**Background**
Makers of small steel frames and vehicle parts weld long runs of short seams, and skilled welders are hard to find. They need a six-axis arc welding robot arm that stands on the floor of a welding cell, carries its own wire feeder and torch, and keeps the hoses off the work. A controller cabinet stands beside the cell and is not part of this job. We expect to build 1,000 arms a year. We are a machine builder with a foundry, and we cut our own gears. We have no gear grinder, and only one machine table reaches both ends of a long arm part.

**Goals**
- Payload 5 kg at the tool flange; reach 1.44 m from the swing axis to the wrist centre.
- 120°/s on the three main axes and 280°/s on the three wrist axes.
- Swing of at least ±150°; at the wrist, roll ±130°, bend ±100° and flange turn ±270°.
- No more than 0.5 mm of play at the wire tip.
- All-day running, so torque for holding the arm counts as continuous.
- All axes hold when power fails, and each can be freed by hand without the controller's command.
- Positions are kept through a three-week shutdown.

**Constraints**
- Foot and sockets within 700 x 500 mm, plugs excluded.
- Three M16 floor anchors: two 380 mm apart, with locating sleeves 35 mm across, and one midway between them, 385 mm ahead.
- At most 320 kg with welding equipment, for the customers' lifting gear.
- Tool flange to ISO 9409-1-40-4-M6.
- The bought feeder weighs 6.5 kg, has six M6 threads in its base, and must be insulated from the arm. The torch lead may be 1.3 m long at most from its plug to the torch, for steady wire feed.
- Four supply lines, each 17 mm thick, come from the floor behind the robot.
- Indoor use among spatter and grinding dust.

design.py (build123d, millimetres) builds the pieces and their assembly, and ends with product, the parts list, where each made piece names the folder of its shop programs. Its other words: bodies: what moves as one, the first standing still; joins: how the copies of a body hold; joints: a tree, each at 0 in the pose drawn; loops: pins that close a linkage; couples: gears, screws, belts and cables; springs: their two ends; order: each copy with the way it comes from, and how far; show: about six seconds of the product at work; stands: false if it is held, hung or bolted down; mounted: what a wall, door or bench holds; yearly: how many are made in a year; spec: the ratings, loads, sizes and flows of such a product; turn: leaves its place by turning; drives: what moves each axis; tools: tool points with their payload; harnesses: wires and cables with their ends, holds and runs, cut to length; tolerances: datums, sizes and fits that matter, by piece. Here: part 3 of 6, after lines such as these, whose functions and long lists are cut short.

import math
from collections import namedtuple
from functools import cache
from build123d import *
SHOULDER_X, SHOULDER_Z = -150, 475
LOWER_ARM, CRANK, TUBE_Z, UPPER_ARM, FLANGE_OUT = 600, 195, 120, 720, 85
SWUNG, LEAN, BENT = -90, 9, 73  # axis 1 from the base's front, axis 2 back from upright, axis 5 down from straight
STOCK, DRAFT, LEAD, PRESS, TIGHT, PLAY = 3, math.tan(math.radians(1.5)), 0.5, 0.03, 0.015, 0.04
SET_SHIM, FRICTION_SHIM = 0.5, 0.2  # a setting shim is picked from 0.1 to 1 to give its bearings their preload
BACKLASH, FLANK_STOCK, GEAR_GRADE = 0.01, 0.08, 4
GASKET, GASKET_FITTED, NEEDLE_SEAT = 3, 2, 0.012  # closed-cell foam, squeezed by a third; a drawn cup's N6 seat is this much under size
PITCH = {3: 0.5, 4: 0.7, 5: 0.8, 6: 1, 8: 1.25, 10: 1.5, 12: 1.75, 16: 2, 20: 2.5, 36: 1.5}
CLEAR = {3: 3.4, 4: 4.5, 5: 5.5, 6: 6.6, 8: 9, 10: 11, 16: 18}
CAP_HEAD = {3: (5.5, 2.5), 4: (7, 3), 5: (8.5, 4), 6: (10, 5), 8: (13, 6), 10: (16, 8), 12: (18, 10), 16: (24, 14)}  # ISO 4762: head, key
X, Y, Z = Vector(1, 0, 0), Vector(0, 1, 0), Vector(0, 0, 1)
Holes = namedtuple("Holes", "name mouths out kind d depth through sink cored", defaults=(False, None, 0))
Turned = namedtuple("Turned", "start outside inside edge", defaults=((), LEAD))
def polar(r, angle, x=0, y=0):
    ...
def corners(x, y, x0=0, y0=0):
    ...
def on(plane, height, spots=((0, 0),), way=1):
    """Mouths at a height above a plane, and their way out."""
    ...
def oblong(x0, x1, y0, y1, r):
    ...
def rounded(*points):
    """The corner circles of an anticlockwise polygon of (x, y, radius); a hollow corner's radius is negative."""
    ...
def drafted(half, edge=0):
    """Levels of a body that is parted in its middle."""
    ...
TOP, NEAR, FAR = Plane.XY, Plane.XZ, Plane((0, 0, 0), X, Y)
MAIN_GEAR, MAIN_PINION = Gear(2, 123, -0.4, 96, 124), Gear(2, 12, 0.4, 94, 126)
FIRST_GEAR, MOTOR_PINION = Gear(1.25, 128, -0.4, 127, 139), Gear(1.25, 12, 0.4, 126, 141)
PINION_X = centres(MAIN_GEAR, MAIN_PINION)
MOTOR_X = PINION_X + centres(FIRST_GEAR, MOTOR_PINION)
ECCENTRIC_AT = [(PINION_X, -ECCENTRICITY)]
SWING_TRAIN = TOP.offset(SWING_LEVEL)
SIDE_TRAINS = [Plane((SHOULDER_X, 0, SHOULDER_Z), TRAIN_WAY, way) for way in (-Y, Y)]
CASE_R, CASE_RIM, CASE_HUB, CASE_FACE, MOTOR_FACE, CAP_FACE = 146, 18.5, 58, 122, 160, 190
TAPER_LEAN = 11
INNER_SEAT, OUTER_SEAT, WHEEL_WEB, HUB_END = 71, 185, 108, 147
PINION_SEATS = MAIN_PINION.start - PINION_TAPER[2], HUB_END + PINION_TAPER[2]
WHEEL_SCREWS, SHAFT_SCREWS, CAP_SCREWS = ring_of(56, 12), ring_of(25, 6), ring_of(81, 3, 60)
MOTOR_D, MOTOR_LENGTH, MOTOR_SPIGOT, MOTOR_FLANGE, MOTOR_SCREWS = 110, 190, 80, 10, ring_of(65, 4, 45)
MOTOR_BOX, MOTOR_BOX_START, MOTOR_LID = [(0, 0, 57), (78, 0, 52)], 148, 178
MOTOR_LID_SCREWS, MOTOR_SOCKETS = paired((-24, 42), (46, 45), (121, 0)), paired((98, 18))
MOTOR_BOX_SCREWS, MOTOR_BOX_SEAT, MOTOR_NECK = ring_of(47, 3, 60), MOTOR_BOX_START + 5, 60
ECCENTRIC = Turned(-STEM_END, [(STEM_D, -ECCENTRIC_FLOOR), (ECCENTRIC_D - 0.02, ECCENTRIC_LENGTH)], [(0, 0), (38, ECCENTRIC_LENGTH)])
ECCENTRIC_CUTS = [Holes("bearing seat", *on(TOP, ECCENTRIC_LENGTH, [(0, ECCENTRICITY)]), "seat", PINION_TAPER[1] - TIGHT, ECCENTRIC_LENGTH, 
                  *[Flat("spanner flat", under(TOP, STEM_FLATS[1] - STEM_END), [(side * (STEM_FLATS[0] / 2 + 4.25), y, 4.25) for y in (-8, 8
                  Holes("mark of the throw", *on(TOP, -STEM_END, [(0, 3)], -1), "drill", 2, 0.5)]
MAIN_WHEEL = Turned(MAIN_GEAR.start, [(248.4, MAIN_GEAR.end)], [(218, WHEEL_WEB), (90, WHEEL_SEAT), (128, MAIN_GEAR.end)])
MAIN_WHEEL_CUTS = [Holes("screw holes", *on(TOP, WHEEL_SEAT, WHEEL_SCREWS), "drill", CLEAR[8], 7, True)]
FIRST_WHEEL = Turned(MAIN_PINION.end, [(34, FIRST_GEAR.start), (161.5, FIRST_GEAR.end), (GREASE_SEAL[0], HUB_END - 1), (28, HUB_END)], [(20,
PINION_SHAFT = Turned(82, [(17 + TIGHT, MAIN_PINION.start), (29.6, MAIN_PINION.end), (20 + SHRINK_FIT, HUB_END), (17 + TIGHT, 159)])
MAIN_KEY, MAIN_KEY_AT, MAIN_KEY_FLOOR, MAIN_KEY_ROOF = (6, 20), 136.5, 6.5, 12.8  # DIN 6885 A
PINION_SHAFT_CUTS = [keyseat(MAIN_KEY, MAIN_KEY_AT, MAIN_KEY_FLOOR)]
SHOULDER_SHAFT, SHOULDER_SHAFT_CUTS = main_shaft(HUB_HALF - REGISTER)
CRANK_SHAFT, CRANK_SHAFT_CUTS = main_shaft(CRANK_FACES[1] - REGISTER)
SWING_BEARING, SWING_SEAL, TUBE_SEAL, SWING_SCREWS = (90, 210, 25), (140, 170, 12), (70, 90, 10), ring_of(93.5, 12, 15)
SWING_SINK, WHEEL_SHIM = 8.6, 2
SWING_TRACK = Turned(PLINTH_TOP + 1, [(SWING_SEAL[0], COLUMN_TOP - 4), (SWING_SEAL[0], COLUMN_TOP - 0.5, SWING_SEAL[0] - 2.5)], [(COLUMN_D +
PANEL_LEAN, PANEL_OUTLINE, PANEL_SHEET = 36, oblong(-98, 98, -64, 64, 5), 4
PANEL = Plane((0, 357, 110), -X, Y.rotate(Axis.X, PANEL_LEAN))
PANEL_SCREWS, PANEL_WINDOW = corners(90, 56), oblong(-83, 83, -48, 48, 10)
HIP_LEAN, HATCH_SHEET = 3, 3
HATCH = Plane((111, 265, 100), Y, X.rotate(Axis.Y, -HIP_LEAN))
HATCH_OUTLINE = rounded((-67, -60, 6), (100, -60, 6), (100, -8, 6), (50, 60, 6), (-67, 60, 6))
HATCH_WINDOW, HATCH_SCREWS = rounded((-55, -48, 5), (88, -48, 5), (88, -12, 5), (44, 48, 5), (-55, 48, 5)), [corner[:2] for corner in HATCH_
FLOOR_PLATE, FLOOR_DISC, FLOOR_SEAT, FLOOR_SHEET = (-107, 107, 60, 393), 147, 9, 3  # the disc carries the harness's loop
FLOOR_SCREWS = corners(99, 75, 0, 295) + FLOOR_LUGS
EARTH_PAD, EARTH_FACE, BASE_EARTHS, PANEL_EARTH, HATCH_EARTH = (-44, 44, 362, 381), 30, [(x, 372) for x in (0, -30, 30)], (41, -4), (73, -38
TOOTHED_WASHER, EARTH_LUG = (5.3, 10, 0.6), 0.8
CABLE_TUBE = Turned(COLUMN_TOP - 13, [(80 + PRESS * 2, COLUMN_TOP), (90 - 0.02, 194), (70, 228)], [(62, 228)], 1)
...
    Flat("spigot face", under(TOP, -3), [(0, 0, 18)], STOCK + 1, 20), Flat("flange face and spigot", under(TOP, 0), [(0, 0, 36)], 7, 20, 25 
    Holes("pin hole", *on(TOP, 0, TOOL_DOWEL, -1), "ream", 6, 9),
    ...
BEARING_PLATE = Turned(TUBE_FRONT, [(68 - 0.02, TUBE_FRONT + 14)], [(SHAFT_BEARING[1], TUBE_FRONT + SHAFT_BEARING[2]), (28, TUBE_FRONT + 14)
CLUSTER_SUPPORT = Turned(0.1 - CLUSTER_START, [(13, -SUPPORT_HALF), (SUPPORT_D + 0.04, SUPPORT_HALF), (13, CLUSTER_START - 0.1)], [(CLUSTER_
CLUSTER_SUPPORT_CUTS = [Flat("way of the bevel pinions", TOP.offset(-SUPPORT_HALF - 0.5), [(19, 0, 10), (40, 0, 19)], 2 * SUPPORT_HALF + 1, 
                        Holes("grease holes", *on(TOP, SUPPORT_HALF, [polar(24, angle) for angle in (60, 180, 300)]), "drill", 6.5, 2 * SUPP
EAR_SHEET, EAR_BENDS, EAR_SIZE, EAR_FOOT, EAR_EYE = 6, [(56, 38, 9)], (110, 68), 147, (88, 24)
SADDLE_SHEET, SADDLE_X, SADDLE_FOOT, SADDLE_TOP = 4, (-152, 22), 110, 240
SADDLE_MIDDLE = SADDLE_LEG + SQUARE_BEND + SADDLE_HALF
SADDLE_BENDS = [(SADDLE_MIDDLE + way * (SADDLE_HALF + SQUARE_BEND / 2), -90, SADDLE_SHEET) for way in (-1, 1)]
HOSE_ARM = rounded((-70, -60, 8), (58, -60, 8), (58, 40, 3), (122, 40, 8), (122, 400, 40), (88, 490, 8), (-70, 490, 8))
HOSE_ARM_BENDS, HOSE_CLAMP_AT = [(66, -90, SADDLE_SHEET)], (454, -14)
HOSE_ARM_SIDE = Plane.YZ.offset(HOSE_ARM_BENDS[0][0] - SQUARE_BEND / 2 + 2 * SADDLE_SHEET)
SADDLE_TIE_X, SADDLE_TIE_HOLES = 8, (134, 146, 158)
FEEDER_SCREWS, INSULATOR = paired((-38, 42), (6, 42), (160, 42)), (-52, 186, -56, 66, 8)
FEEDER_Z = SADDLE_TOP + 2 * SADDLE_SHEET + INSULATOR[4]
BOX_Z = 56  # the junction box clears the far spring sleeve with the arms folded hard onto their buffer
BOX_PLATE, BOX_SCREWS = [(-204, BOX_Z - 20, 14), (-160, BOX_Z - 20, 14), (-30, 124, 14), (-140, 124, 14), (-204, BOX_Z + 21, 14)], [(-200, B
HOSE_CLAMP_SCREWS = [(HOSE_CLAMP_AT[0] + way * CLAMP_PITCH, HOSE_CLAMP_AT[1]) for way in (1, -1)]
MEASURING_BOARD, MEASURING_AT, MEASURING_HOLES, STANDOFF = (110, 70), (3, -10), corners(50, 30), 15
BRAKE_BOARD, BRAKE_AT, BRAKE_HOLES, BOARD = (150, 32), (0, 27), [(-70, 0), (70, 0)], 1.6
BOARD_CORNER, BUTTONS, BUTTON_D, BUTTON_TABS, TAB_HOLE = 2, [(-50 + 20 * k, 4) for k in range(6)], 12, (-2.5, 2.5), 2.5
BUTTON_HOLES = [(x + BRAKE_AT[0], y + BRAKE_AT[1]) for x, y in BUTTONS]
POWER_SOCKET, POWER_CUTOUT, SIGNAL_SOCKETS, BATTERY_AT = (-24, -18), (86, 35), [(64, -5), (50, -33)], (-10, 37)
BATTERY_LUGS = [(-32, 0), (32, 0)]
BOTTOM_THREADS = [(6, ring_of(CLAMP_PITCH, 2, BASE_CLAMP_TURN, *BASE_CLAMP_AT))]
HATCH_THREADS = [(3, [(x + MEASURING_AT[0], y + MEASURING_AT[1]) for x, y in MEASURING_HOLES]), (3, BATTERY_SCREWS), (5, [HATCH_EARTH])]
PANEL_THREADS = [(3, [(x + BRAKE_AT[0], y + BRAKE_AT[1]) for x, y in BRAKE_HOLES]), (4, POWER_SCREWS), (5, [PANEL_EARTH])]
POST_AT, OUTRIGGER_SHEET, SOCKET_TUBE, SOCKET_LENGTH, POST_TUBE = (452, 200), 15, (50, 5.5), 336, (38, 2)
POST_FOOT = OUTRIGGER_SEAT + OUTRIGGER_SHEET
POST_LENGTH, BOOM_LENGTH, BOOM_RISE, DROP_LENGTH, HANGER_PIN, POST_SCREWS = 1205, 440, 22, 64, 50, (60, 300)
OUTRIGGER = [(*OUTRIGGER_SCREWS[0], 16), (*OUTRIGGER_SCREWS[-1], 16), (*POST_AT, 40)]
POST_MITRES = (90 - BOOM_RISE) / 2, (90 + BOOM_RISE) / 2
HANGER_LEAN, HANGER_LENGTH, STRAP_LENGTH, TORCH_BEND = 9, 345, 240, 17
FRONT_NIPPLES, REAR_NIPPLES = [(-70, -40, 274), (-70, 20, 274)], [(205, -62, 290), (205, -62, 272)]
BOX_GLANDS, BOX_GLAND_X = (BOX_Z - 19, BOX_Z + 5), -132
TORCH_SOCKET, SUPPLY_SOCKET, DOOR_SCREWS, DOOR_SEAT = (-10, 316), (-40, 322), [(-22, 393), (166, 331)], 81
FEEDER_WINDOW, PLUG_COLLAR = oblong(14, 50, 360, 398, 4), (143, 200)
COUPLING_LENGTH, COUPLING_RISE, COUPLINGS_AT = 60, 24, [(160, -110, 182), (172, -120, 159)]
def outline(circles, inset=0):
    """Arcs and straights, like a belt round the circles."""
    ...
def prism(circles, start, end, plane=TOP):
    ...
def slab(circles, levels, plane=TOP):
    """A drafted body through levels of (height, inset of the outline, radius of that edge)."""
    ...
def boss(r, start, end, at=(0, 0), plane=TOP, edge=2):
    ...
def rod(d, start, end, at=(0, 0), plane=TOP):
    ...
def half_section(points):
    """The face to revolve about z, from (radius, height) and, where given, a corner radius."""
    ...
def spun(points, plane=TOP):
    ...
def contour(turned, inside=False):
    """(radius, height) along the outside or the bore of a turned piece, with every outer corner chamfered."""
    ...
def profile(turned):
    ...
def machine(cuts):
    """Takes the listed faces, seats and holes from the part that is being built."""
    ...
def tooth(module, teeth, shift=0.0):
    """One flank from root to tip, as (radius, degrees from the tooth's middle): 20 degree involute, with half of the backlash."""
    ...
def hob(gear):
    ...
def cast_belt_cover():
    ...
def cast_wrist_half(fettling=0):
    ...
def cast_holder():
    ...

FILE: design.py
def make_belt_cover():
    with BuildPart() as casting:
        add(cast_belt_cover())
        machine(BELT_COVER_CUTS)
    return casting.part


def make_wrist_half():
    with BuildPart() as casting:
        add(cast_wrist_half())
        machine(WRIST_HALF_CUTS + IDLER_LOCK_CUTS + HALF_MARK)
        add(prism([(x, 0, IDLER_CUTTER / 2) for x in (0, IDLER_SLOT)], TRUNNION_END, GEAR_FLOOR), mode=Mode.SUBTRACT)
    return casting.part


def make_cable_tube():
    with BuildPart() as tube:
        revolve(profile(CABLE_TUBE), Axis.Z)
    return tube.part


def make_swing_seal_track():
    with BuildPart() as track:
        revolve(profile(SWING_TRACK), Axis.Z)
    return track.part


def make_roll_seal_track():
    with BuildPart() as track:
        revolve(profile(ROLL_TRACK), Axis.Z)
    return track.part


def make_eccentric_cup():
    with BuildPart() as cup:
        revolve(profile(ECCENTRIC), Axis.Z)
        machine(ECCENTRIC_CUTS)
    return cup.part


def make_main_wheel():
    with BuildPart() as wheel:
        revolve(profile(MAIN_WHEEL), Axis.Z)
        machine(MAIN_WHEEL_CUTS)
        hob(MAIN_GEAR)
    return wheel.part


def make_pinion_shaft():
    with BuildPart() as shaft:
        revolve(profile(PINION_SHAFT), Axis.Z)
        machine(PINION_SHAFT_CUTS)
        hob(MAIN_PINION)
    return shaft.part


def make_shoulder_shaft():
    with BuildPart() as shaft:
        revolve(profile(SHOULDER_SHAFT), Axis.Z)
        machine(SHOULDER_SHAFT_CUTS)
    return shaft.part


def make_crank_shaft():
    with BuildPart() as shaft:
        revolve(profile(CRANK_SHAFT), Axis.Z)
        machine(CRANK_SHAFT_CUTS)
    return shaft.part


def make_crank_pin():
    with BuildPart() as pin:
        revolve(profile(CRANK_PIN), Axis.Z)
    return pin.part


def make_crank_spacer():
    with BuildPart() as spacer:
        revolve(profile(CRANK_SPACER), Axis.Z)
    return spacer.part


def make_elbow_stub():
    with BuildPart() as stub:
        revolve(profile(ELBOW_STUB), Axis.Z)
        machine(ELBOW_STUB_CUTS)
    return stub.part


def make_rod_pin():
    with BuildPart() as pin:
        revolve(profile(ROD_PIN), Axis.Z)
        machine(ROD_PIN_CUTS)
    return pin.part


def make_rod_sleeve():
    with BuildPart() as sleeve:
        revolve(profile(ROD_SLEEVE), Axis.Z)
    return sleeve.part


def make_spring_pin():
    with BuildPart() as pin:
        revolve(profile(SPRING_PIN), Axis.Z)
    return pin.part


def make_spring_head():
    with BuildPart() as head:
        revolve(profile(SPRING_HEAD), Axis.Z)
    return head.part


def make_spring_gland():
    with BuildPart() as gland:
        revolve(profile(SPRING_GLAND), Axis.Z)
    return gland.part


def make_spring_rod():
    with BuildPart() as bar:
        revolve(profile(SPRING_ROD), Axis.Z)
    return bar.part


def make_spring_piston():
    with BuildPart() as piston:
        revolve(profile(SPRING_PISTON), Axis.Z)
    return piston.part

def make_roll_wheel():
    with BuildPart() as wheel:
        revolve(profile(ROLL_WHEEL), Axis.Z)
        machine(ROLL_WHEEL_CUTS)
        hob(ROLL_GEAR)
    return wheel.part


def make_setting_pin():
    with BuildPart() as pin:
        revolve(profile(SETTING_PIN), Axis.Z)
        add(Pos(SETTING_THROW, 0, SETTING_SHOULDER) * ring(SETTING_STUD, 2 * SETTING_STUD, 30), mode=Mode.SUBTRACT)
        machine(SETTING_PIN_CUTS)
    return pin.part


def make_roll_shaft():
    with BuildPart() as shaft:
        revolve(profile(ROLL_SHAFT), Axis.Z)
        machine(ROLL_SHAFT_CUTS)
        hob(ROLL_PINION)
    return shaft.part


def make_cluster():
    with BuildPart() as cluster:
        revolve(profile(CLUSTER), Axis.Z)
        machine(CLUSTER_CUTS)
        hob(WRIST_PINION)
    return cluster.part


def make_idler():
    with BuildPart() as idler:
        revolve(profile(IDLER), Axis.Z)
        hob(WRIST_IDLER)
    return idler.part


def make_bend_wheel():
    with BuildPart() as wheel:
        revolve(profile(BEND_WHEEL), Axis.Z)
        machine(BEND_WHEEL_CUTS)
        hob(WRIST_GEAR)
    return wheel.part


def make_cross_shaft():
    with BuildPart() as shaft:
        revolve(profile(CROSS_SHAFT), Axis.Z)
        machine(CROSS_SHAFT_CUTS)
    return shaft.part


def make_tilt_body():
    with BuildPart() as body:
        revolve(profile(TILT_BODY), Axis.Z)
        machine(TILT_BODY_CUTS + TILT_MARK)
    return body.part


def make_nose():
    with BuildPart() as nose:
        revolve(profile(NOSE), Axis.Z)
        machine(NOSE_CUTS + NOSE_MARK)
    return nose.part


def make_tool_flange():
    with BuildPart() as flange:
        revolve(profile(TOOL_FLANGE), Axis.Z)
        machine(TOOL_FLANGE_CUTS + FLANGE_MARK)
    return flange.part


def make_bend_shaft():
    with BuildPart() as shaft:
        revolve(profile(BEND_SHAFT), Axis.Z)
        machine(BEND_SHAFT_CUTS)
    return shaft.part


def make_turn_shaft():
    with BuildPart() as shaft:
        revolve(profile(TURN_SHAFT), Axis.Z)
        machine(TURN_SHAFT_CUTS)
    return shaft.part


def make_bearing_plate():
    with BuildPart() as plate:
        revolve(profile(BEARING_PLATE), Axis.Z)
    return plate.part


def make_idler_pin():
    with BuildPart() as pin:
        revolve(profile(IDLER_PIN), Axis.Z)
        add(Pos(0, IDLER_THROW, TRUNNION_END) * ring(IDLER_TRACK, IDLER_BEARING_OD, GEAR_FLOOR - TRUNNION_END), mode=Mode.SUBTRACT)
        machine(IDLER_PIN_CUTS)
    return pin.part


def make_cluster_support():
    with BuildPart() as support:
        revolve(profile(CLUSTER_SUPPORT), Axis.Z)
        machine(CLUSTER_SUPPORT_CUTS)
    return support.part


def make_spindle_spacer():
    with BuildPart() as spacer:
        revolve(profile(SPINDLE_SPACER), Axis.Z)
    return spacer.part


def make_first_wheel():
    with BuildPart() as wheel:
        revolve(profile(FIRST_WHEEL), Axis.Z)
        Box(MAIN_KEY_ROOF, MAIN_KEY[0], 2 * HUB_END, align=(Align.MIN, Align.CENTER, Align.MIN), mode=Mode.SUBTRACT)
        hob(FIRST_GEAR)
    return wheel.part


def make_turn_wheel():
    with BuildPart() as wheel:
        revolve(profile(TURN_WHEEL), Axis.Z)
        with BuildSketch():
            RegularPolygon(CROSS_HEXAGON / 2, 6, major_radius=False)
        extrude(amount=GEAR_FLOOR, mode=Mode.SUBTRACT)
        hob(WRIST_GEAR)
    return wheel.part


def make_arm_tube():
    with BuildPart() as tube:
        revolve(profile(ARM_TUBE), Axis.Z)
        revolve(half_section(ARM_TUBE_CORE), Axis.Z, mode=Mode.SUBTRACT)
        machine(ARM_TUBE_CUTS + TUBE_MARK)
    return tube.part


def make_torch_holder():
    with BuildPart() as holder:
        add(cast_holder())
        machine(HOLDER_CUTS)
        with Locations((TORCH_X, 0, CLAMP_MIDDLE)):
            Box(40, CLAMP_SLIT, 40, align=(Align.MIN, Align.CENTER, Align.CENTER), mode=Mode.SUBTRACT)
    return holder.part


def blank(circles, *holes):
    """A flat outline with round holes, given as (diameter, spots)."""
    return Face(outline(circles), [outline([(x, y, d / 2)]) for d, spots in holes for x, y in spots])


def bend_factor(radius, thickness):
    return 0.38 if radius <= thickness else 0.43


def fold(flat, thickness, bends):
    """Adds the blank to the part, bent along lines across x."""
    place, start = Location(), -1000
    for x, angle, radius in [*bends, (1000, 0, 0)]:
        allowance = math.radians(abs(angle)) * (radius + bend_factor(radius, thickness) * thickness)
        end = x - allowance / 2
        leg = Solid.extrude(flat, Z * thickness) & Solid.make_box(end - start, 2000, 40, Plane((start, -1000, -10)))
        add(place * leg)
        if angle:
            hinge = Vector(end, 0, thickness + radius if angle > 0 else -radius)
            add(place * Solid.revolve(leg.faces().sort_by(Axis.X)[-1], abs(angle), Axis(hinge, Y * -angle)))
            place, start = place * Pos(hinge) * Rot(0, -angle, 0) * Pos(-hinge - X * allowance), end + allowance


def ear_blank():
    return blank(oblong(0, EAR_SIZE[0], -EAR_SIZE[1] / 2, EAR_SIZE[1] / 2, 4), (CLEAR[8], [(z - EAR_FOOT, x) for x, z in EAR_SCREWS]),
                 (21, [(SPRING_LOW - EAR_FOOT, 0)]), (EAR_EYE[1], [(EAR_EYE[0], 0)]))


def saddle_blank():
    feet = [(SADDLE_MIDDLE + way * (SADDLE_MIDDLE + SADDLE_FOOT - z), -x) for x, z in SADDLE_SCREWS for way in (1, -1)]
    return blank(oblong(0, 2 * SADDLE_MIDDLE, -SADDLE_X[1], -SADDLE_X[0], 8), (CLEAR[8], feet), (CLEAR[8], [(SADDLE_MIDDLE + y, -x) for x, y in FEEDER_SCREWS[:4]]),
                 (5, [(z - SADDLE_FOOT, -SADDLE_TIE_X) for z in SADDLE_TIE_HOLES]))


def hose_arm_blank():
    return blank(HOSE_ARM, (CLEAR[8], [(y, x) for x, y in FEEDER_SCREWS]))


def bottom_blank(tapped=True):
    plate = Face(outline(oblong(*FLOOR_PLATE, 10))) + Face(outline([(0, 0, FLOOR_DISC)]))
    return Face(plate.face().outer_wire(), [outline([(x, y, d / 2)]) for d, spots in [(CLEAR[5], FLOOR_SCREWS), *BOTTOM_THREADS * tapped] for x, y in spots])


def hatch_blank(tapped=True):
    return blank(HATCH_OUTLINE, (CLEAR[5], HATCH_SCREWS), *HATCH_THREADS * tapped)


def gasket(circles, window, screws):
    return plate_of(Face(outline(circles), [outline(window), *blank(circles, (CLEAR[5], screws)).inner_wires()]), GASKET)


def panel_blank(tapped=True):
    (x, y), (w, h) = POWER_SOCKET, POWER_CUTOUT
    plate = blank(PANEL_OUTLINE, (CLEAR[5], PANEL_SCREWS), (20.5, SIGNAL_SOCKETS), (BUTTON_D + 0.2, BUTTON_HOLES), *PANEL_THREADS * tapped)
    return Face(plate.outer_wire(), [*plate.inner_wires(), outline(oblong(x - w / 2, x + w / 2, y - h / 2, y + h / 2, 3))])


def make_lifting_ear():
    with BuildPart() as ear:
        fold(ear_blank(), EAR_SHEET, EAR_BENDS)
    return ear.part


def make_feeder_saddle():
    with BuildPart() as saddle:
        fold(saddle_blank(), SADDLE_SHEET, SADDLE_BENDS)
    return saddle.part


def make_hose_arm():
    with BuildPart() as arm:
        fold(hose_arm_blank(), SADDLE_SHEET, HOSE_ARM_BENDS)
        add([rod(6, -SADDLE_SHEET - 1, 1, at, HOSE_ARM_SIDE) for at in HOSE_CLAMP_SCREWS], mode=Mode.SUBTRACT)
    return arm.part


def plate_of(face, thickness):
    with BuildPart() as plate:
        extrude(face, thickness, dir=Z)
    return plate.part


def make_bottom_plate():
    return plate_of(bottom_blank(), FLOOR_SHEET)


def make_connector_plate():
    return plate_of(panel_blank(), PANEL_SHEET)


def make_connector_gasket():
    return gasket(PANEL_OUTLINE, PANEL_WINDOW, PANEL_SCREWS)


def make_service_hatch():
    return plate_of(hatch_blank(), HATCH_SHEET)


def make_hatch_gasket():
    return gasket(HATCH_OUTLINE, HATCH_WINDOW, HATCH_SCREWS)


def make_wheel_shim():
    return plate_of(blank([(0, 0, 67)], (90.5, [(0, 0)]), (CLEAR[8], WHEEL_SCREWS)), WHEEL_SHIM)


def make_box_plate():
    return plate_of(blank(BOX_PLATE, (CLEAR[8], SADDLE_SCREWS), (CLEAR[5], BOX_SCREWS)), SADDLE_SHEET)


def make_insulating_plate():
    return plate_of(blank(oblong(*INSULATOR), (CLEAR[8], FEEDER_SCREWS)), INSULATOR[4])


def make_outrigger():
    return plate_of(blank(OUTRIGGER, (CLEAR[10], OUTRIGGER_SCREWS)), OUTRIGGER_SHEET)


def board_of(size, holes, *more):
    return plate_of(blank(oblong(-size[0] / 2, size[0] / 2, -size[1] / 2, size[1] / 2, BOARD_CORNER), (3.2, holes), *more), BOARD)


def make_measurement_board():
    return board_of(MEASURING_BOARD, MEASURING_HOLES)


def make_brake_release_board():
    return board_of(BRAKE_BOARD, BRAKE_HOLES, (TAB_HOLE, [(x + tab, y) for x, y in BUTTONS for tab in BUTTON_TABS]))


def mitred_tube(size, length, start=0, end=0, holes=()):
    """A round tube whose ends are cut back toward +x; holes: (diameter, height, through both walls)."""
    with BuildPart() as tube:
        with BuildSketch(TOP.offset(-size[0])):
            Circle(size[0] / 2)
            Circle(size[0] / 2 - size[1], mode=Mode.SUBTRACT)
        extrude(amount=length + 2 * size[0])
        split(bisect_by=Plane((0, 0, 0), z_dir=Z.rotate(Axis.Y, -start)))
        split(bisect_by=Plane((0, 0, length), z_dir=-Z.rotate(Axis.Y, end)))
        for d, height, both in holes:
            add(rod(d, -size[0], size[0] * both, (0, height), NEAR), mode=Mode.SUBTRACT)
    return tube.part


def make_post_socket():
    return mitred_tube(SOCKET_TUBE, SOCKET_LENGTH, holes=[(8, z, False) for z in POST_SCREWS])


def make_post():
    return mitred_tube(POST_TUBE, POST_LENGTH, 0, POST_MITRES[0], [(8.2, POST_SCREWS[0], False)])


def make_boom():
    return mitred_tube(POST_TUBE, BOOM_LENGTH, *POST_MITRES)


def make_boom_tip():
    return mitred_tube(POST_TUBE, DROP_LENGTH, POST_MITRES[1], holes=[(CLEAR[6], HANGER_PIN, True)])


def make_spring_sleeve():
    return mitred_tube((SLEEVE_D, SLEEVE_WALL), SLEEVE_ENDS[1] - SLEEVE_ENDS[0])


def make_balancing_spring():
    return ring(SPRING_D - 2 * SPRING_WIRE, SPRING_D, SPRING_FITTED)


# ================================================================ bought parts
def revolved(points):
    with BuildPart() as part:
        revolve(half_section(points), Axis.Z)
    return part.part


def ring(bore, d, width):
    return revolved([(bore / 2, 0), (d / 2, 0), (d / 2, width), (bore / 2, width)])


@cache
def screw(d, length):
    """ISO 4762."""
    head, key = CAP_HEAD[d]
    with BuildPart() as part:
        revolve(profile(Turned(-length, [(d, 0), (head, d)], (), d / 20)), Axis.Z)
        with BuildSketch(TOP.offset(d)):
            RegularPolygon(key / 2, 6, major_radius=False)
        extrude(amount=-0.55 * d, mode=Mode.SUBTRACT)
    return part.part


@cache
def nut(d, flats, height):
    with BuildPart() as part:
        with BuildSketch():
            RegularPolygon(flats / 2, 6, major_radius=False)
            Circle(d / 2, mode=Mode.SUBTRACT)
        extrude(amount=height)
    return part.part


@cache
def lock_nut(d, flats, height, whole):
    """ISO 7040, with its nylon ring."""
    with BuildPart() as part:
        add([nut(d, flats, height), spun([(d / 2, height), (0.47 * flats, height), (0.4 * flats, whole), (d / 2, whole)])])
    return part.part


def o_ring(bore, cord):
    with BuildPart() as part:
        Torus((bore + cord) / 2, cord / 2)
    return part.part


@cache
def dowel(d, length):
    return revolved([(0, 0), *contour(Turned(0, [(d, length)])), (0, length)])


def end_cap(d, height):
    """Its crown is on z = 0."""
    return revolved([(0, 0), (d / 2, 0), (d / 2, height - 1), (d / 2 - 0.5, height), (d / 2 - 2, height), (d / 2 - 2, 2), (0, 2)])


GREASE_NIPPLE_D = 6  # thread, major diameter
GREASE_NIPPLE_DEEP = 5.5  # length of the thread
GREASE_NIPPLE_AF = 7  # hexagon, across flats
GREASE_NIPPLE_BODY = 3  # height of the hexagon
GREASE_NIPPLE_ANGLE = 0  # the head's lean from the thread's axis
GREASE_NIPPLE_Z = 3  # height at which the head's axis leaves the thread's
GREASE_NIPPLE_OUT = 0  # along the head's axis to its foot
GREASE_NIPPLE_HEAD = 6.5  # diameter of the head's bead, which the coupler grips


def make_grease_nipple_nipple():
    lean = math.radians(GREASE_NIPPLE_ANGLE)
    along = (math.sin(lean), 0, math.cos(lean))
    with BuildPart() as nipple:
        Cylinder(GREASE_NIPPLE_D / 2, GREASE_NIPPLE_DEEP, align=(Align.CENTER, Align.CENTER, Align.MAX))
        chamfer(nipple.edges().group_by(Axis.Z)[0], 0.6)
        with BuildSketch():
            RegularPolygon(GREASE_NIPPLE_AF / 2, 6, major_radius=False, rotation=30)  # a flat faces +x
        extrude(amount=GREASE_NIPPLE_BODY)
        with BuildSketch(Plane(origin=(0, 0, GREASE_NIPPLE_Z), x_dir=(along[2], 0, -along[0]), z_dir=(0, -1, 0))):  # half the head
            f = GREASE_NIPPLE_OUT
            Polygon((0, 0), (3, 0), (3, f), (2.45, f + 1.4), (2.45, f + 2.8), (GREASE_NIPPLE_HEAD / 2, f + 3.8), (GREASE_NIPPLE_HEAD / 2, f + 4.9), (1.6, f + 7.5), (0, f + 7.5), align=None)
        revolve(axis=Axis((0, 0, GREASE_NIPPLE_Z), along))
        with Locations(Plane(origin=(0, 0, GREASE_NIPPLE_Z), x_dir=(along[2], 0, -along[0]), z_dir=along).offset(GREASE_NIPPLE_OUT + 7.5)):
            Cylinder(1, 1, mode=Mode.SUBTRACT)
            with Locations((0, 0, -0.9)):
                Sphere(0.9)  # the ball that closes it
        with Locations((0, 0, -GREASE_NIPPLE_DEEP)):
            Cylinder(1.25, GREASE_NIPPLE_DEEP + GREASE_NIPPLE_Z, align=(Align.CENTER, Align.CENTER, Align.MIN), mode=Mode.SUBTRACT)
    return nipple.part


def toothed_washer():
    """DIN 6797 A, pressed flat."""
    bore, d, thickness = TOOTHED_WASHER
    with BuildPart() as washer:
        with BuildSketch():
            Circle(d / 2)
            Circle(bore / 2, mode=Mode.SUBTRACT)
            with PolarLocations(d / 2, 8):
                Rectangle(2.2, 1.6, mode=Mode.SUBTRACT)
        extrude(amount=thickness)
    return washer.part


def socket_plug(d, length, collar, height, key):
    with BuildPart() as plug:
        revolve(profile(Turned(-length, [(d, 0), (collar, height)] if height else [(d, 0)])), Axis.Z)
        with BuildSketch(TOP.offset(height)):
            RegularPolygon(key / 2, 6, major_radius=False)
        extrude(amount=-key, mode=Mode.SUBTRACT)
    return plug.part


def parallel_key(width, length):
    with BuildPart() as key:
        with BuildSketch():
            SlotOverall(length, width)
        extrude(amount=width)
    return key.part


@cache
def taper_bearing(size):
    """Cup, with its back on z = 0, and cone with its rollers."""
    r, big, width = size[0] / 2, size[1] / 2, size[2]
    pitch, roller, half, slope = (r + big) / 2, 0.22 * (big - r), 0.27 * width, math.tan(math.radians(TAPER_LEAN))

    def track(side, z):
        return pitch + side * roller * math.hypot(1, slope) + (z - width / 2) * slope + PLAY, z

    with BuildPart() as cone:
        revolve(half_section([(r, 0.1 * width), track(-0.8, 0.1 * width), track(-0.8, 0.84 * width), track(-0.3, 0.84 * width), track(-0.3, width), (r, width)]), Axis.Z)
        with PolarLocations(pitch, int(2.3 * pitch / roller)):
            add(Pos(0, 0, width / 2) * Rot(0, TAPER_LEAN, 0) * rod(2 * roller, -half, half))
    return revolved([track(1, 0), (big, 0), (big, 0.82 * width), track(1, 0.82 * width)]), cone.part


@cache
def bearing(size):
    r, big, width = size[0] / 2, size[1] / 2, size[2]
    middle, wall = (r + big) / 2, big - r
    ridge, half = min(wall, width) * 0.28, width / 2
    track = [(middle, 0), (middle, half - ridge), (middle + ridge, half), (middle, half + ridge), (middle, width)]
    return revolved([(big, 0), (big, width), *[(x + PLAY, z) for x, z in track[::-1]]]), revolved([(r, 0), *track, (r, width)])


def make_idler_bearing_cup():
    with BuildPart() as cup:
        Cylinder(IDLER_BEARING_OD / 2, IDLER_BEARING_L)
        fillet(cup.edges().filter_by(GeomType.CIRCLE), 0.8 * IDLER_BEARING_WALL)  # drawn and rolled over
        Cylinder(IDLER_BEARING_OD / 2 - IDLER_BEARING_WALL, IDLER_BEARING_L - 2 * IDLER_BEARING_WALL, mode=Mode.SUBTRACT)
        Cylinder(IDLER_BEARING_BORE / 2 + 0.2 * IDLER_BEARING_NEEDLE, IDLER_BEARING_L, mode=Mode.SUBTRACT)  # the lips keep the cage in
    return Pos(0, 0, IDLER_BEARING_L / 2) * cup.part


def make_idler_bearing_needles():
    middle, room = (IDLER_BEARING_BORE + IDLER_BEARING_NEEDLE) / 2, IDLER_BEARING_L - 2 * IDLER_BEARING_WALL
    with BuildPart() as needles:
        Cylinder(middle + 0.25 * IDLER_BEARING_NEEDLE, room - 0.2)  # the cage
        Cylinder(middle - 0.2 * IDLER_BEARING_NEEDLE, room, mode=Mode.SUBTRACT)
        with PolarLocations(middle, IDLER_BEARING_N):
            Cylinder(IDLER_BEARING_NEEDLE / 2 - 0.01, room - 0.4 * IDLER_BEARING_NEEDLE - 0.6)
    return Pos(0, 0, IDLER_BEARING_L / 2) * needles.part


def make_cluster_bearing_cup():
    with BuildPart() as cup:
        Cylinder(CLUSTER_BEARING_OD / 2, CLUSTER_BEARING_L)
        fillet(cup.edges().filter_by(GeomType.CIRCLE), 0.8 * CLUSTER_BEARING_WALL)  # drawn and rolled over
        Cylinder(CLUSTER_BEARING_OD / 2 - CLUSTER_BEARING_WALL, CLUSTER_BEARING_L - 2 * CLUSTER_BEARING_WALL, mode=Mode.SUBTRACT)
        Cylinder(CLUSTER_BEARING_BORE / 2 + 0.2 * CLUSTER_BEARING_NEEDLE, CLUSTER_BEARING_L, mode=Mode.SUBTRACT)  # the lips keep the cage in
    return Pos(0, 0, CLUSTER_BEARING_L / 2) * cup.part


def make_cluster_bearing_needles():
    middle, room = (CLUSTER_BEARING_BORE + CLUSTER_BEARING_NEEDLE) / 2, CLUSTER_BEARING_L - 2 * CLUSTER_BEARING_WALL
    with BuildPart() as needles:
        Cylinder(middle + 0.25 * CLUSTER_BEARING_NEEDLE, room - 0.2)  # the cage
        Cylinder(middle - 0.2 * CLUSTER_BEARING_NEEDLE, room, mode=Mode.SUBTRACT)
        with PolarLocations(middle, CLUSTER_BEARING_N):
            Cylinder(CLUSTER_BEARING_NEEDLE / 2 - 0.01, room - 0.4 * CLUSTER_BEARING_NEEDLE - 0.6)
    return Pos(0, 0, CLUSTER_BEARING_L / 2) * needles.part


def swing_ring(inner):
    with BuildPart() as part:
        add(bearing(SWING_BEARING)[inner])
        with Locations(*[(x, y, SWING_BEARING[2]) for x, y in (WHEEL_SCREWS if inner else SWING_SCREWS)]):
            Hole(CLEAR[8] / 2) if inner else CounterBoreHole(CLEAR[8] / 2, 7, SWING_SINK)
    return part.part


@cache
def lip_seal(size):
    """The air side is on z = 0."""
    r, wall = size[0] / 2, (size[1] - size[0]) / 2
    return revolved([(r + a * wall, b * size[2]) for a, b in [(0.25, 0), (1, 0), (1, 1), (0.74, 1), (0.72, 0.28), (0.42, 0.28), (0.42, 0.9), (0.25, 0.9), (0, 0.75), (0, 0.68)]])


def bevel_gear(module, teeth, mate, face, hub, bores, flat=0, socket=None):
    """Straight bevel gear, apex at the origin. hub: (diameter, back); bores: (diameter, from); flat: the bore that has one; socket: a hexagon (across flats, from)."""
    cone = math.atan2(teeth, mate)
    length, virtual = module * teeth / 2 / math.sin(cone), teeth / math.cos(cone)
    small = 1 - face / length

    def spot(height, share=1.0):
        return share * (length * math.sin(cone) + height * math.cos(cone)), share * (length * math.cos(cone) - height * math.sin(cone))

    def gap(share):
        flank = [polar(r, 180 / virtual - a) for r, a in tooth(module, virtual)]
        flank.append((flank[-1][0] + module / 2, flank[-1][1] + module / 4))
        sides = [(spot(u - module * virtual / 2, share), way * share * (v + BACKLASH / 4)) for way in (1, -1) for u, v in flank[::way]]
        return [(r, across, z) for (r, z), across in sides]

    front, heel, web = spot(-1.6 * module, small), spot(-2.4 * module), 2.5 if teeth > mate else 0.2
    with BuildPart() as gear:
        revolve(half_section([(0, front[1]), front, spot(module, small), spot(module), heel, (min(heel[0], hub[0] / 2 + 8), heel[1] + web),
                              (hub[0] / 2, heel[1] + web), (hub[0] / 2, hub[1]), (0, hub[1])]), Axis.Z)
        toe, rim = gap(small - 0.03), gap(1.02)
        cutter = Solid(Shell([Face(Wire.make_polygon(side)) for side in (toe, rim, *[(toe[k - 1], toe[k], rim[k], rim[k - 1]) for k in range(len(toe))])]))
        add([cutter.rotate(Axis.Z, (k + 0.5) * 360 / teeth) for k in range(teeth)], mode=Mode.SUBTRACT)
        for d, start in bores:
            hole = rod(d, start, hub[1] + 1)
            add(hole.cut(Solid.make_box(2, d, 60, Plane((d / 2 - DRIVE_FLAT, -d / 2, 0)))) if flat == d else hole, mode=Mode.SUBTRACT)
        if socket:
            with BuildSketch(TOP.offset(socket[1])):
                RegularPolygon(socket[0] / 2, 6, major_radius=False)
            extrude(amount=hub[1], mode=Mode.SUBTRACT)
    return gear.part


def gear_screw():
    """ISO 10642 M5 x 12."""
    return revolved([(0, -12), (2.5, -12), (2.5, -3.1), (5.6, 0), (1.6, 0), (1.6, -2), (0, -2)])


def flange_mitre():
    with BuildPart() as gear:
        add(bevel_gear(1.5, MITRE_TEETH, MITRE_TEETH, 7, (22, NOSE_SEATS[0]), [(CLEAR[5], 0)], socket=(FLANGE_HEXAGON, TOOL_FLANGE.start - 0.8)))
        add(Pos(0, 0, MITRE_FRONT) * revolved([(0, 3.1), (2.5, 3.1), (5.6, 0), (5.6, -2), (0, -2)]), mode=Mode.SUBTRACT)
    return gear.part


def pulley_radius(teeth):
    return teeth * BELT_PITCH / 2 / math.pi - 0.57


def clamp_screw_seat(bore):
    return Plane((-bore / 2 - 3.5, 4, 4.5), X, Y)


@cache
def pulley(teeth, bore):
    """The hub's end is on z = 0. A screw across the hub's slit draws the bore and its flat tight on the shaft."""
    r, hub, seat = pulley_radius(teeth), bore / 2 + 9, clamp_screw_seat(bore)
    with BuildPart() as part:
        with BuildSketch(TOP.offset(PULLEY_HUB)):
            Circle(r)
            with PolarLocations(r - 0.7, teeth):
                Circle(1.5, mode=Mode.SUBTRACT)
        extrude(amount=PULLEY_LENGTH - PULLEY_HUB)
        add([rod(2 * r + 6, z, z + PULLEY_FLANGE) for z in (PULLEY_HUB, PULLEY_LENGTH - PULLEY_FLANGE)])
        add([rod(bore + 6, 0, 1), rod(2 * hub, 1, PULLEY_HUB)])
        add(rod(bore, 0, PULLEY_LENGTH).cut(Solid.make_box(2, bore, PULLEY_LENGTH, Plane((bore / 2 - DRIVE_FLAT, -bore / 2, 1)))), mode=Mode.SUBTRACT)
        add([Solid.make_box(hub + 1, 1, PULLEY_HUB, Plane((-hub - 1, -0.5, 0))), Solid.make_box(hub + 1, 2 * hub + 2, 0.6, Plane((-hub - 1, -hub - 1, PULLEY_HUB - 0.6)))], mode=Mode.SUBTRACT)
        add([rod(d, start, hub, plane=seat) for d, start in ((4, -hub - 4), (CLEAR[4], -4), (7.4, 0))], mode=Mode.SUBTRACT)
    return part.part

def belt(teeth):
    wheels = [(0, 0, pulley_radius(teeth[1])), (BELT_SPAN, 0, pulley_radius(teeth[0]))]
    return plate_of(Face(outline(wheels, -1.7), [outline(wheels)]), BELT_WIDTH)


@cache
def main_motor():
    """Case, lid, rotor with its pinion, brake, resolver and connection box; heights as in the gear train."""
    face = TOP.offset(MOTOR_FACE)
    with BuildPart() as case:
        add(prism(oblong(-MOTOR_D / 2, MOTOR_D / 2, -MOTOR_D / 2, MOTOR_D / 2, 10), 0, MOTOR_FLANGE, face))
        add(spun([(0, -4), (MOTOR_SPIGOT / 2, -4), (MOTOR_SPIGOT / 2, 1), (54, 1), (54, 112), (53, 113), (54, 114), (54, 134), (53, 135), (54, 136), (54, MOTOR_BOX_START), (0, MOTOR_BOX_START)], face))
        add(rod(MOTOR_NECK, MOTOR_BOX_START, MOTOR_LID - 2, plane=face))
        add([rod(d, a, b, plane=face) for d, a, b in ((18.6, -5, 172), (59, 17.9, 108.1), (84, 116, 146), (52, 150, 174))], mode=Mode.SUBTRACT)
        add([rod(CLEAR[8], 0, MOTOR_FLANGE, at, face) for at in MOTOR_SCREWS] + [rod(4, MOTOR_BOX_START - 10, MOTOR_BOX_START, at, face) for at in MOTOR_BOX_SCREWS], mode=Mode.SUBTRACT)
    with BuildPart() as box:
        add(slab(MOTOR_BOX, [(MOTOR_BOX_START, 1.5, 1), (MOTOR_LID, 0)], face))
        add([rod(d, MOTOR_BOX_START - 14, MOTOR_BOX_START, at, face) for d, at in zip((21, 15), MOTOR_SOCKETS)])
        add([rod(MOTOR_NECK + 0.2, MOTOR_BOX_START, MOTOR_LID, plane=face)] + [rod(4, MOTOR_LID - 12, MOTOR_LID, at, face) for at in MOTOR_LID_SCREWS], mode=Mode.SUBTRACT)
        add([rod(d, z, MOTOR_LID, at, face) for at in MOTOR_BOX_SCREWS for d, z in ((CLEAR[4], MOTOR_BOX_START), (8, MOTOR_BOX_SEAT))], mode=Mode.SUBTRACT)
    with BuildPart() as lid:
        add(slab(MOTOR_BOX, [(MOTOR_LID, 0), (MOTOR_LENGTH - 2, 0.5, 4)], face))
        add(boss(23, MOTOR_LENGTH - 3, MOTOR_LENGTH + 6, plane=face, edge=3))
        add([rod(d, z, MOTOR_LENGTH, at, face) for at in MOTOR_LID_SCREWS for d, z in ((CLEAR[4], MOTOR_LID), (8, MOTOR_LID + 5))], mode=Mode.SUBTRACT)
    with BuildPart() as rotor:
        revolve(profile(Turned(MOTOR_PINION.start, [(18.5, MOTOR_FACE + 18), (58, MOTOR_FACE + 108), (18.5, MOTOR_FACE + 171)])), Axis.Z)
        hob(MOTOR_PINION)
    inside = [revolved([(9.3, MOTOR_FACE + a), (r, MOTOR_FACE + a), (r, MOTOR_FACE + b), (9.3, MOTOR_FACE + b)]) for r, a, b in ((42, 116, 146), (26, 150, 174))]
    return case.part, lid.part, rotor.part, *inside, box.part


@cache
def wrist_motor():
    """Case, rotor, brake and resolver; the flange's face is on z = 0."""
    half = SMALL_MOTOR / 2
    with BuildPart() as case:
        add(prism(oblong(-half, half, -half, half, 6), -SMALL_FLANGE - 4, 0))
        add(slab(oblong(-half, half, -half, half, 18), [(-SMALL_LENGTH, 0.5, 4), (-SMALL_FLANGE, 0.5)]))
        add([prism(oblong(-half, half, -half, half, 12), -92, -84), rod(SMALL_SPIGOT, 0, 3)])
        add([rod(16, -SMALL_LENGTH - 3, -SMALL_LENGTH, at) for at in SMALL_SOCKETS])
        add([rod(d, a, b) for d, a, b in ((8.1, -120, 4), (33, -70.1, -15.9), (52, -100, -76), (37, -122, -104))] + [rod(5, -10, 0, at) for at in SMALL_SCREWS], mode=Mode.SUBTRACT)
    with BuildPart() as rotor:
        revolve(profile(Turned(-119, [(8, -70), (32, -16), (8, TURN_PULLEY_END - PLATE_FRONT)])), Axis.Z)
        machine([shaft_flat(4, 10, 62)])
    return case.part, rotor.part, *[revolved([(4.05, a), (r, a), (r, b), (4.05, b)]) for r, a, b in ((26, -100, -76), (18.5, -122, -104))]


@cache
def rod_end():
    """Body and inner ring; the bore runs along z, the stud along x."""
    outer, inner = (Pos(0, 0, -6) * part for part in bearing((12, EYE_D, 12)))
    with BuildPart() as body:
        add(outer)
        add(rod(12, 14.5, EYE_STUD, plane=Plane.YZ))
    with BuildPart() as race:
        add([inner, Pos(0, 0, -EYE_WIDTH / 2) * ring(12, 16, EYE_WIDTH)])
    return body.part, race.part


def buffer_pad(size, screws):
    length, width, height = size
    with BuildPart() as pad:
        add(slab(oblong(-length / 2, length / 2, -width / 2, width / 2, 6), [(0, 0), (height, 1, 2)]))
        add([rod(d, z, height, at) for at in screws for d, z in ((CLEAR[6], 0), (11, BUFFER_SEAT))], mode=Mode.SUBTRACT)
    return pad.part


def grommet(bore, hole):
    return revolved([(bore / 2, -7), (hole / 2 + 2, -7), (hole / 2 + 2, -4), (hole / 2, -4), (hole / 2, 0), (hole / 2 + 3, 0), (bore / 2 + 3, 12), (bore / 2, 12)])


def cable_bush(bore, hole):
    return revolved([(bore / 2, -14), (hole / 2 - 1, -14), (hole / 2, -12), (hole / 2, 0), (hole / 2 + 2, 0), (hole / 2 + 2, 3), (bore / 2, 3)])


def access_plug():
    r = ACCESS_HOLE / 2 + 0.1
    return revolved([(0, 0), (r - 1.2, 0), (r - 1.2, -7), (r - 0.5, -7), (r, -6), (r, 0), (r + 1.5, 0), (r + 1.5, 1), (0, 1)])


def cable_clamp(*bores):
    """Two-screw block clamp on two feet; the cable runs along x."""
    with BuildPart() as clamp:
        add(slab(oblong(-10, 10, -CLAMP_PITCH - 8, CLAMP_PITCH + 8, 5), [(6, 0), (CLAMP_TOP, 0, 2)]))
        add([rod(14, 0, 6, (0, y)) for y in (CLAMP_PITCH, -CLAMP_PITCH)])
        add([rod(CLEAR[6], 0, CLAMP_TOP, (0, y)) for y in (CLAMP_PITCH, -CLAMP_PITCH)] + [rod(d, -11, 11, (0, z), Plane.YZ) for d, z in bores], mode=Mode.SUBTRACT)
    return clamp.part


def power_socket():
    with BuildPart() as socket:
        extrude(blank(oblong(-56.5, 56.5, -21.5, 21.5, 4), (CLEAR[4], corners(51.5, 16))), 4, dir=Z)
        add([slab(oblong(-46, 46, -21, 21, 5), [(4, 0), (28, 0.5, 1)]), prism(oblong(-40, 40, -17, 17, 3), -12, 0)])
        add(prism(oblong(-42, 42, -17, 17, 3), 16, 28), mode=Mode.SUBTRACT)
    return socket.part


def brake_button():
    """The plate's face is on z = 0. The button lies flush in its bezel, and is one piece with it"""
    with BuildPart() as button:
        revolve(half_section([(0, -18), (5, -18), (5, -12), (BUTTON_D / 2, -12), (BUTTON_D / 2, 0), (7, 0), (7, 0.7), (6.2, 1.5), (4.7, 1.5), (4.7, 0.5), (4.4, 0.5), (4.4, 1.5), (0, 1.5)]), Axis.Z)
        with Locations(*[(x, 0, -20.5) for x in BUTTON_TABS]):
            Box(0.5, 2.2, 5)
    return button.part


def battery():
    with BuildPart() as pack:
        extrude(blank(oblong(-37, 37, -5, 5, 4), (CLEAR[3], BATTERY_LUGS)), 2, dir=Z)
        add(prism(oblong(-27, 27, -9, 9, 4), 0, 18))
    return pack.part


def standoff():
    """Hexagon, M3 stud below and thread above."""
    with BuildPart() as part:
        add([nut(3, 5.5, STANDOFF), rod(3, -3, 3)])
    return part.part


@cache
def feeder():
    """Case and side door, in the elbow housing's coordinates."""
    side = rounded((-52, FEEDER_Z, 8), (194, FEEDER_Z, 8), (198, 345, 60), (160, 420, 14), (-58, 420, 14))
    across = rounded((-80, 200, 5), (80, 200, 5), (80, 392, 40), (10, 424, 60), (-80, 424, 12))
    with BuildPart() as case:
        add(slab(side, [(-79, 0, 6), (79, 0, 6)], NEAR))
        add(prism(across, -100, 250, Plane.YZ), mode=Mode.INTERSECT)
        add([rod(56, -66, -50, TORCH_SOCKET, Plane.YZ), rod(40, 190, 225, SUPPLY_SOCKET, Plane.YZ)])
        add([rod(14, x, 0, (y, z), Plane.YZ) for x, y, z in FRONT_NIPPLES + REAR_NIPPLES])
        add([rod(6, FEEDER_Z, FEEDER_Z + 16, at) for at in FEEDER_SCREWS] + [rod(4, 69, 80, at, NEAR) for at in DOOR_SCREWS], mode=Mode.SUBTRACT)
        add([rod(36, -66, -54, TORCH_SOCKET, Plane.YZ), prism(FEEDER_WINDOW, -60, -53, Plane.YZ)], mode=Mode.SUBTRACT)
    with BuildPart() as door:
        add(slab(rounded((-44, 263, 4), (184, 263, 4), (187, 343, 55), (153, 411, 8), (-46, 411, 8)), [(79, 0), (86, 1, 2)], NEAR))
        add(slab([(-24, 394, 9), (168, 330, 9), (70, 374, 13)], [(DOOR_SEAT, 3), (87, 0)], NEAR), mode=Mode.SUBTRACT)
        add([prism([(-2, 387, 6), (148, 338, 6), (70, 373, 9)], 78, 87, NEAR), *[rod(CLEAR[4], 78, 87, at, NEAR) for at in DOOR_SCREWS]], mode=Mode.SUBTRACT)
    return case.part, door.part


def torch_plug():
    """Union nut, shell, and the bridge that grips the bend relief."""
    with BuildPart() as plug:
        revolve(half_section([(0, -10), (18, -10), (18, 0), (26, 0), (26, 26), (21, 30), (21, 110), (24, 116), (24, 190), (18, 200), (17, 280), (0, 280)]), Axis.Z)
        add(slab(oblong(-15, 15, *PLUG_COLLAR, 4), [(8, 0), (29, 1, 2)], Plane.YZ))
        add([rod(7, 26, 30, (0, z + way * 12), Plane.YZ) for z, way in zip(PLUG_COLLAR, (1, -1))], mode=Mode.SUBTRACT)
    return plug.part


def hose_coupling():
    """Socket with its sliding sleeve, and the nipple in it."""
    with BuildPart() as coupling:
        revolve(profile(Turned(0, [(9, 14), (13, 22), (16, 40), (10, 47), (9, COUPLING_LENGTH)], [(4, COUPLING_LENGTH)])), Axis.Z)
        add(Pos(0, 0, 14) * nut(12, 14, 6))
    return coupling.part


def junction_box():
    with BuildPart() as box:
        add(slab(oblong(-216, -150, BOX_Z - 34, BOX_Z + 34, 6), [(0, 0), (-42, 1, 3)]))
        add([rod(15, -151, BOX_GLAND_X, (z, -21), Plane.YZ) for z in BOX_GLANDS])
        add([rod(5, -10, 0, at) for at in BOX_SCREWS], mode=Mode.SUBTRACT)
    return box.part


@cache
def torch():
    """Body, swan neck, and where the neck ends; the clamp's upper face is on z = 0."""
    with BuildPart() as body:
        revolve(half_section([(0, -200), (16, -200), (20, -190), (20, -150), (18, -146), (22, -120), (21, -100), (24, -92), (24, -8), (19, 0), (CLAMP_BORE / 2, 0), (CLAMP_BORE / 2, 26), (0, 26)]), Axis.Z)
        add(slab(oblong(10, 38, -78, -22, 5), drafted(13, 3), NEAR))
    tip = Pos(60, 0, 34) * Rot(0, TORCH_BEND, 0) * Pos(-60, 0, 68)
    with BuildPart() as neck:
        with BuildLine():
            start = Line((0, 0, 26), (0, 0, 34))
            bend = TangentArc(start @ 1, (tip * Pos(0, 0, -68)).position, tangent=Z)
            Line(bend @ 1, tip.position)
        with BuildSketch(TOP.offset(26)):
            Circle(9)
            Circle(3, mode=Mode.SUBTRACT)
        sweep()
    return body.part, neck.part, tip


@cache
def hose_hanger():
    """Sleeved tension spring with a plug for the tube and an eye, and the strap that carries the hose."""
    with BuildPart() as spring:
        add([Rot(0, HANGER_LEAN, 0) * rod(POST_TUBE[0] - 2 * POST_TUBE[1] - 0.4, -10, 10), Pos(0, 0, HANGER_LENGTH) * Rot(90, 0, 0) * Solid.make_torus(7, 2)])
        add(rod(CLEAR[6], -20, 20, plane=NEAR), mode=Mode.SUBTRACT)
        revolve(profile(Turned(8, [(3, 24), (18, 300), (8, HANGER_LENGTH - 14), (3, HANGER_LENGTH - 6)])), Axis.Z)
    with BuildPart() as strap:
        add(Pos(0, 0, 10) * Rot(0, 90, 0) * Solid.make_torus(7, 2))
        add(prism([(0, 24, 8), (0, STRAP_LENGTH - 45, 22)], -5, 5, NEAR))
        add(Plane.YZ * Pos(0, STRAP_LENGTH, -24) * ring(HOSE_BORE[0], HOSE_BORE[0] + 8, 48))
    return spring.part, strap.part


# ================================================================ placing
FLIP = Rot(180, 0, 0)


def up(height, spots=((0, 0),), turn=Location()):
    return [Pos(x, y, height) * turn for x, y in spots]


def heading(vector):
    return math.degrees(math.atan2(vector.Y, vector.X))


def meshed(driver, teeth, place, own):
    """The place, turned about its axis until its gear falls into the driver's teeth; for spur and for bevel gears."""
    seen, back = driver.inverse() * place, place.inverse() * driver
    there, here = (seen.position, back.position) if seen.position.length > 1 else (Plane(seen).z_dir, Plane(back).z_dir)
    return place * Rot(0, 0, heading(here) + (180 + heading(there) * teeth) / own)


def copies(names, *numbers):
    return [f"{name}-{n}" for name in names.split(", ") for n in numbers or (1,)]


def span(name, first, last):
    return copies(name, *range(first, last + 1))


def rings(name, *numbers):
    return copies(f"{name} outer ring, {name} inner ring", *numbers)


def point(place, *at):
    return list((place * Pos(*at or (0, 0, 0))).position)


def toward(place, *along):
    return list((place * Pos(*along or (0, 0, 1))).position - place.position)


def hinge(name, on_body, moves, place, **words):
    return {"name": name, "type": "hinge", "on": on_body, "moves": moves, "at": point(place), "axis": toward(place), **words}


def put(names, source=None, travel=60, **words):
    return {"put": [names] if isinstance(names, str) else names, **({"from": list(source), "travel": travel} if source else {}), **words}


def tapped(d, spots, start, end, plane=TOP, male=False, pitch=None):
    return [{"male": male, "d": d, "pitch": pitch or PITCH[d], "from": list(a), "to": list(b)} for a, b in zip(on(plane, start, spots)[0], on(plane, end, spots)[0])]


def made(name, material, finish, cuts=(), threads=()):
    taps = [{"male": False, "d": c.d, "pitch": PITCH[c.d], "from": list(m), "to": list(m - c.out * c.depth)} for c in cuts if isinstance(c, Holes) and c.kind == "tap" for m in c.mouths]
    return {name: {"folder": name.lower().replace(" ", "_"), "material": material, "finish": finish, "threads": [*taps, *threads]}}


def fits(cuts, position=0.06):
    """Bored and reamed holes are H7, and true to their place."""
    return {"general": "ISO 2768-mK", "features": [{"at": list(m - c.out * c.depth / 3), "d": c.d, "size": "H7", "position": position, "ra": 1.6}
                                                   for c in cuts if isinstance(c, Holes) and c.kind in ("seat", "ream") for m in c.mouths]}


def held_to(*features):
    return {"general": "ISO 2768-mK", "features": list(features)}


def diameter(d, height, size, ra=0.8):
    return {"at": [0, 0, height], "d": d, "size": size, "ra": ra}


def shoulder(r, height):
    return {"at": [r, 0, height], "place": 0.05}


def bought(name, sold_as, material=None, finish=None, grams=None, **words):
    return {name: {"bought": sold_as, **{k: v for k, v in (("material", material), ("finish", finish), ("grams", grams)) if v}, **words}}


def bought_bearing(name, kind, size, grams):
    sold_as, share = f"{kind}, {size[0]} x {size[1]} x {size[2]}", 0.35 if kind == TAPERED else 0.5
    return {**bought(f"{name} outer ring", sold_as, "bearing steel", "ground steel", round(grams * share)),
            **bought(f"{name} inner ring", sold_as, "bearing steel", "ground steel", round(grams * (1 - share)))}


def bought_pulley(name, teeth, bore, grams):
    return bought(name, f"timing pulley HTD 5M, {teeth} teeth, 9 mm belt, clamp hub, bore {bore} with a flat", "aluminium", "aluminium", grams,
                  threads=tapped(4, [(0, 0)], -4.5, -14, clamp_screw_seat(bore)))


def bought_needles(name, size, cup, needles):
    sold_as = f"drawn cup needle bearing {size}"
    return {**bought(f"{name} cup", sold_as, "case-hardened sheet steel", "ground steel", cup), **bought(f"{name} needles", sold_as, "bearing steel", "ground steel", needles)}


# ================================================================ where each part of the mechanism stands
HERE = Location()
SHOULDER = Pos(SHOULDER_X, 0, SHOULDER_Z)
ARM = SHOULDER * Rot(0, LEAN, 0)
ELBOW = Pos(point(ARM, 0, 0, LOWER_ARM))
SIDES = [NEAR.location, FAR.location]
TRAINS = [plane.location for plane in (SWING_TRAIN, *SIDE_TRAINS)]
WHEELS = [TRAINS[0], ARM * SIDES[0], SHOULDER * SIDES[1]]
PINIONS = [meshed(wheel, MAIN_GEAR.teeth, train * Pos(PINION_X, 0, 0), MAIN_PINION.teeth) for wheel, train in zip(WHEELS, TRAINS)]
MOTORS = [train * Pos(MOTOR_X, 0, 0) for train in TRAINS]
ROTORS = [meshed(pinion, FIRST_GEAR.teeth, motor, MOTOR_PINION.teeth) for pinion, motor in zip(PINIONS, MOTORS)]
ECCENTRICS = [train * Pos(*ECCENTRIC_AT[0], z) * Rot(0, turn, 0) for train in TRAINS for z, turn in ((PINION_SEATS[0], 0), (PINION_SEATS[1] + SET_SHIM, 180))]
ROD_ENDS = [pivot * Pos(CRANK, 0, 0) * SIDES[1] for pivot in (SHOULDER, ELBOW)]
ROD = ROD_ENDS[0] * Rot(0, 0, LEAN - 90)
STUBS = [ELBOW * side for side in SIDES]
SPRING_PINS = [SHOULDER * Pos(0, 0, SPRING_LOW) * side for side in SIDES]
EYE_FACES = [pin * Pos(0, 0, EYE_IN) * FLIP for pin in SPRING_PINS]
EARS = [SHOULDER * Plane((0, side * CASE_FACE, EAR_FOOT), Z, Y * side).location for side in (-1, 1)]
SLEEVES = [ELBOW * Plane((0, side * SPRING_Y, 0), Y, SPRING_LINE).location for side in (-1, 1)]
PLUNGERS = [sleeve * Pos(0, 0, SPRING_LINE.length) * FLIP for sleeve in SLEEVES]
TUBE = ELBOW * ALONG.location
WRIST = ELBOW * Pos(-UPPER_ARM, 0, TUBE_Z)
HALVES = [WRIST * side for side in SIDES[::-1]]  # the far half holds the gears of axis 5, the near half those of axis 6
TILT, BEND_GEAR = (WRIST * Rot(0, -BENT, 0) * side for side in SIDES)
SPINDLE = TILT * TILT_NOSE.location * Rot(0, 0, 90)
CROSS = meshed(SPINDLE, MITRE_TEETH, TILT, MITRE_TEETH)
IDLERS = [meshed(wheel, WRIST_GEAR.teeth, half * Pos(IDLER_X, 0, 0), WRIST_IDLER.teeth) for wheel, half in zip((BEND_GEAR, CROSS), HALVES)]
CLUSTERS = [meshed(idler, WRIST_IDLER.teeth, half * Pos(BEVEL_X, 0, 0), WRIST_PINION.teeth) for idler, half in zip(IDLERS, HALVES)]
BEVELS = [meshed(cluster, pair[1], TUBE * Pos(0, 0, APEX), pair[0]) for cluster, pair in zip(CLUSTERS, (BEND_BEVELS, TURN_BEVELS))]
SHAFTS = [meshed(TUBE, ROLL_GEAR.teeth, TUBE * Pos(0, ROLL_UP, 0), ROLL_PINION.teeth), *[bevel * Pos(0, 0, -APEX) for bevel in BEVELS]]
PULLEYS = [Pos(0, 0, PLATE_BACK), Pos(0, 0, PLATE_BACK), Pos(0, 0, TURN_PULLEY_END) * FLIP]
SMALL_MOTORS = [TUBE * place for place in up(PLATE_FRONT, WRIST_MOTORS)]
BIG_PULLEYS = [shaft * place for shaft, place in zip(SHAFTS, PULLEYS)]
SMALL_PULLEYS = [TUBE * Pos(*at, 0) * place for at, place in zip(WRIST_MOTORS, PULLEYS)]
PULLEY_SCREWS = [place * clamp_screw_seat(bore).location for place, bore in zip(BIG_PULLEYS + SMALL_PULLEYS, PULLEY_BORES)]
BELTS = [TUBE * Pos(*at, point(place, 0, 0, (PULLEY_HUB + PULLEY_LENGTH) / 2)[2] - BELT_WIDTH / 2) * Rot(0, 0, angle) for at, place, angle in zip(WRIST_SHAFTS, PULLEYS, BELT_ANGLES)]
HOLDER = SPINDLE * Pos(0, 0, FLANGE_OUT)
TORCH = HOLDER * Pos(TORCH_X, 0, CLAMP_Z[0] - 0.27)
NECK = TORCH * Rot(0, 0, 180)
PLATE, LID = (plane.offset(GASKET_FITTED).location for plane in (PANEL, HATCH))
INWARD = Rot(0, 180, 0)
MEASURING, BATTERY = LID * Pos(*MEASURING_AT, -STANDOFF) * INWARD, LID * Pos(*BATTERY_AT) * INWARD
RELEASE = PLATE * Pos(*BRAKE_AT, -STANDOFF - BOARD)
EARTHS = [*up(EARTH_FACE, BASE_EARTHS, FLIP), PLATE * Pos(*PANEL_EARTH) * FLIP, LID * Pos(*HATCH_EARTH) * FLIP]
SHELF = ELBOW * Pos(0, 0, SADDLE_TOP + SADDLE_SHEET) * Rot(0, 0, -90)
CLAMPS = [Pos(*BASE_CLAMP_AT, FLOOR_SEAT) * Rot(0, 0, 90 + BASE_CLAMP_TURN), Pos(DECK_CLAMP_X, 0, CLAMP_FOOT_SEAT), SHELF * HOSE_ARM_SIDE.location * Pos(*HOSE_CLAMP_AT) * Rot(0, 0, -90)]
FEEDER_SEATS = [ELBOW * spot for spot in up(SADDLE_TOP, FEEDER_SCREWS[:4], FLIP) + up(SADDLE_TOP + SADDLE_SHEET, FEEDER_SCREWS[4:], FLIP)]
BOX = ELBOW * NEAR.offset(-SADDLE_Y - 2 * SADDLE_SHEET).location
TORCH_PLUG = ELBOW * Pos(-66, *TORCH_SOCKET) * Rot(0, -90, 0)
COUPLINGS = [ELBOW * Pos(at) * Rot(0, -90 - COUPLING_RISE, 0) for at in COUPLINGS_AT]
POST = Pos(*POST_AT, POST_FOOT)
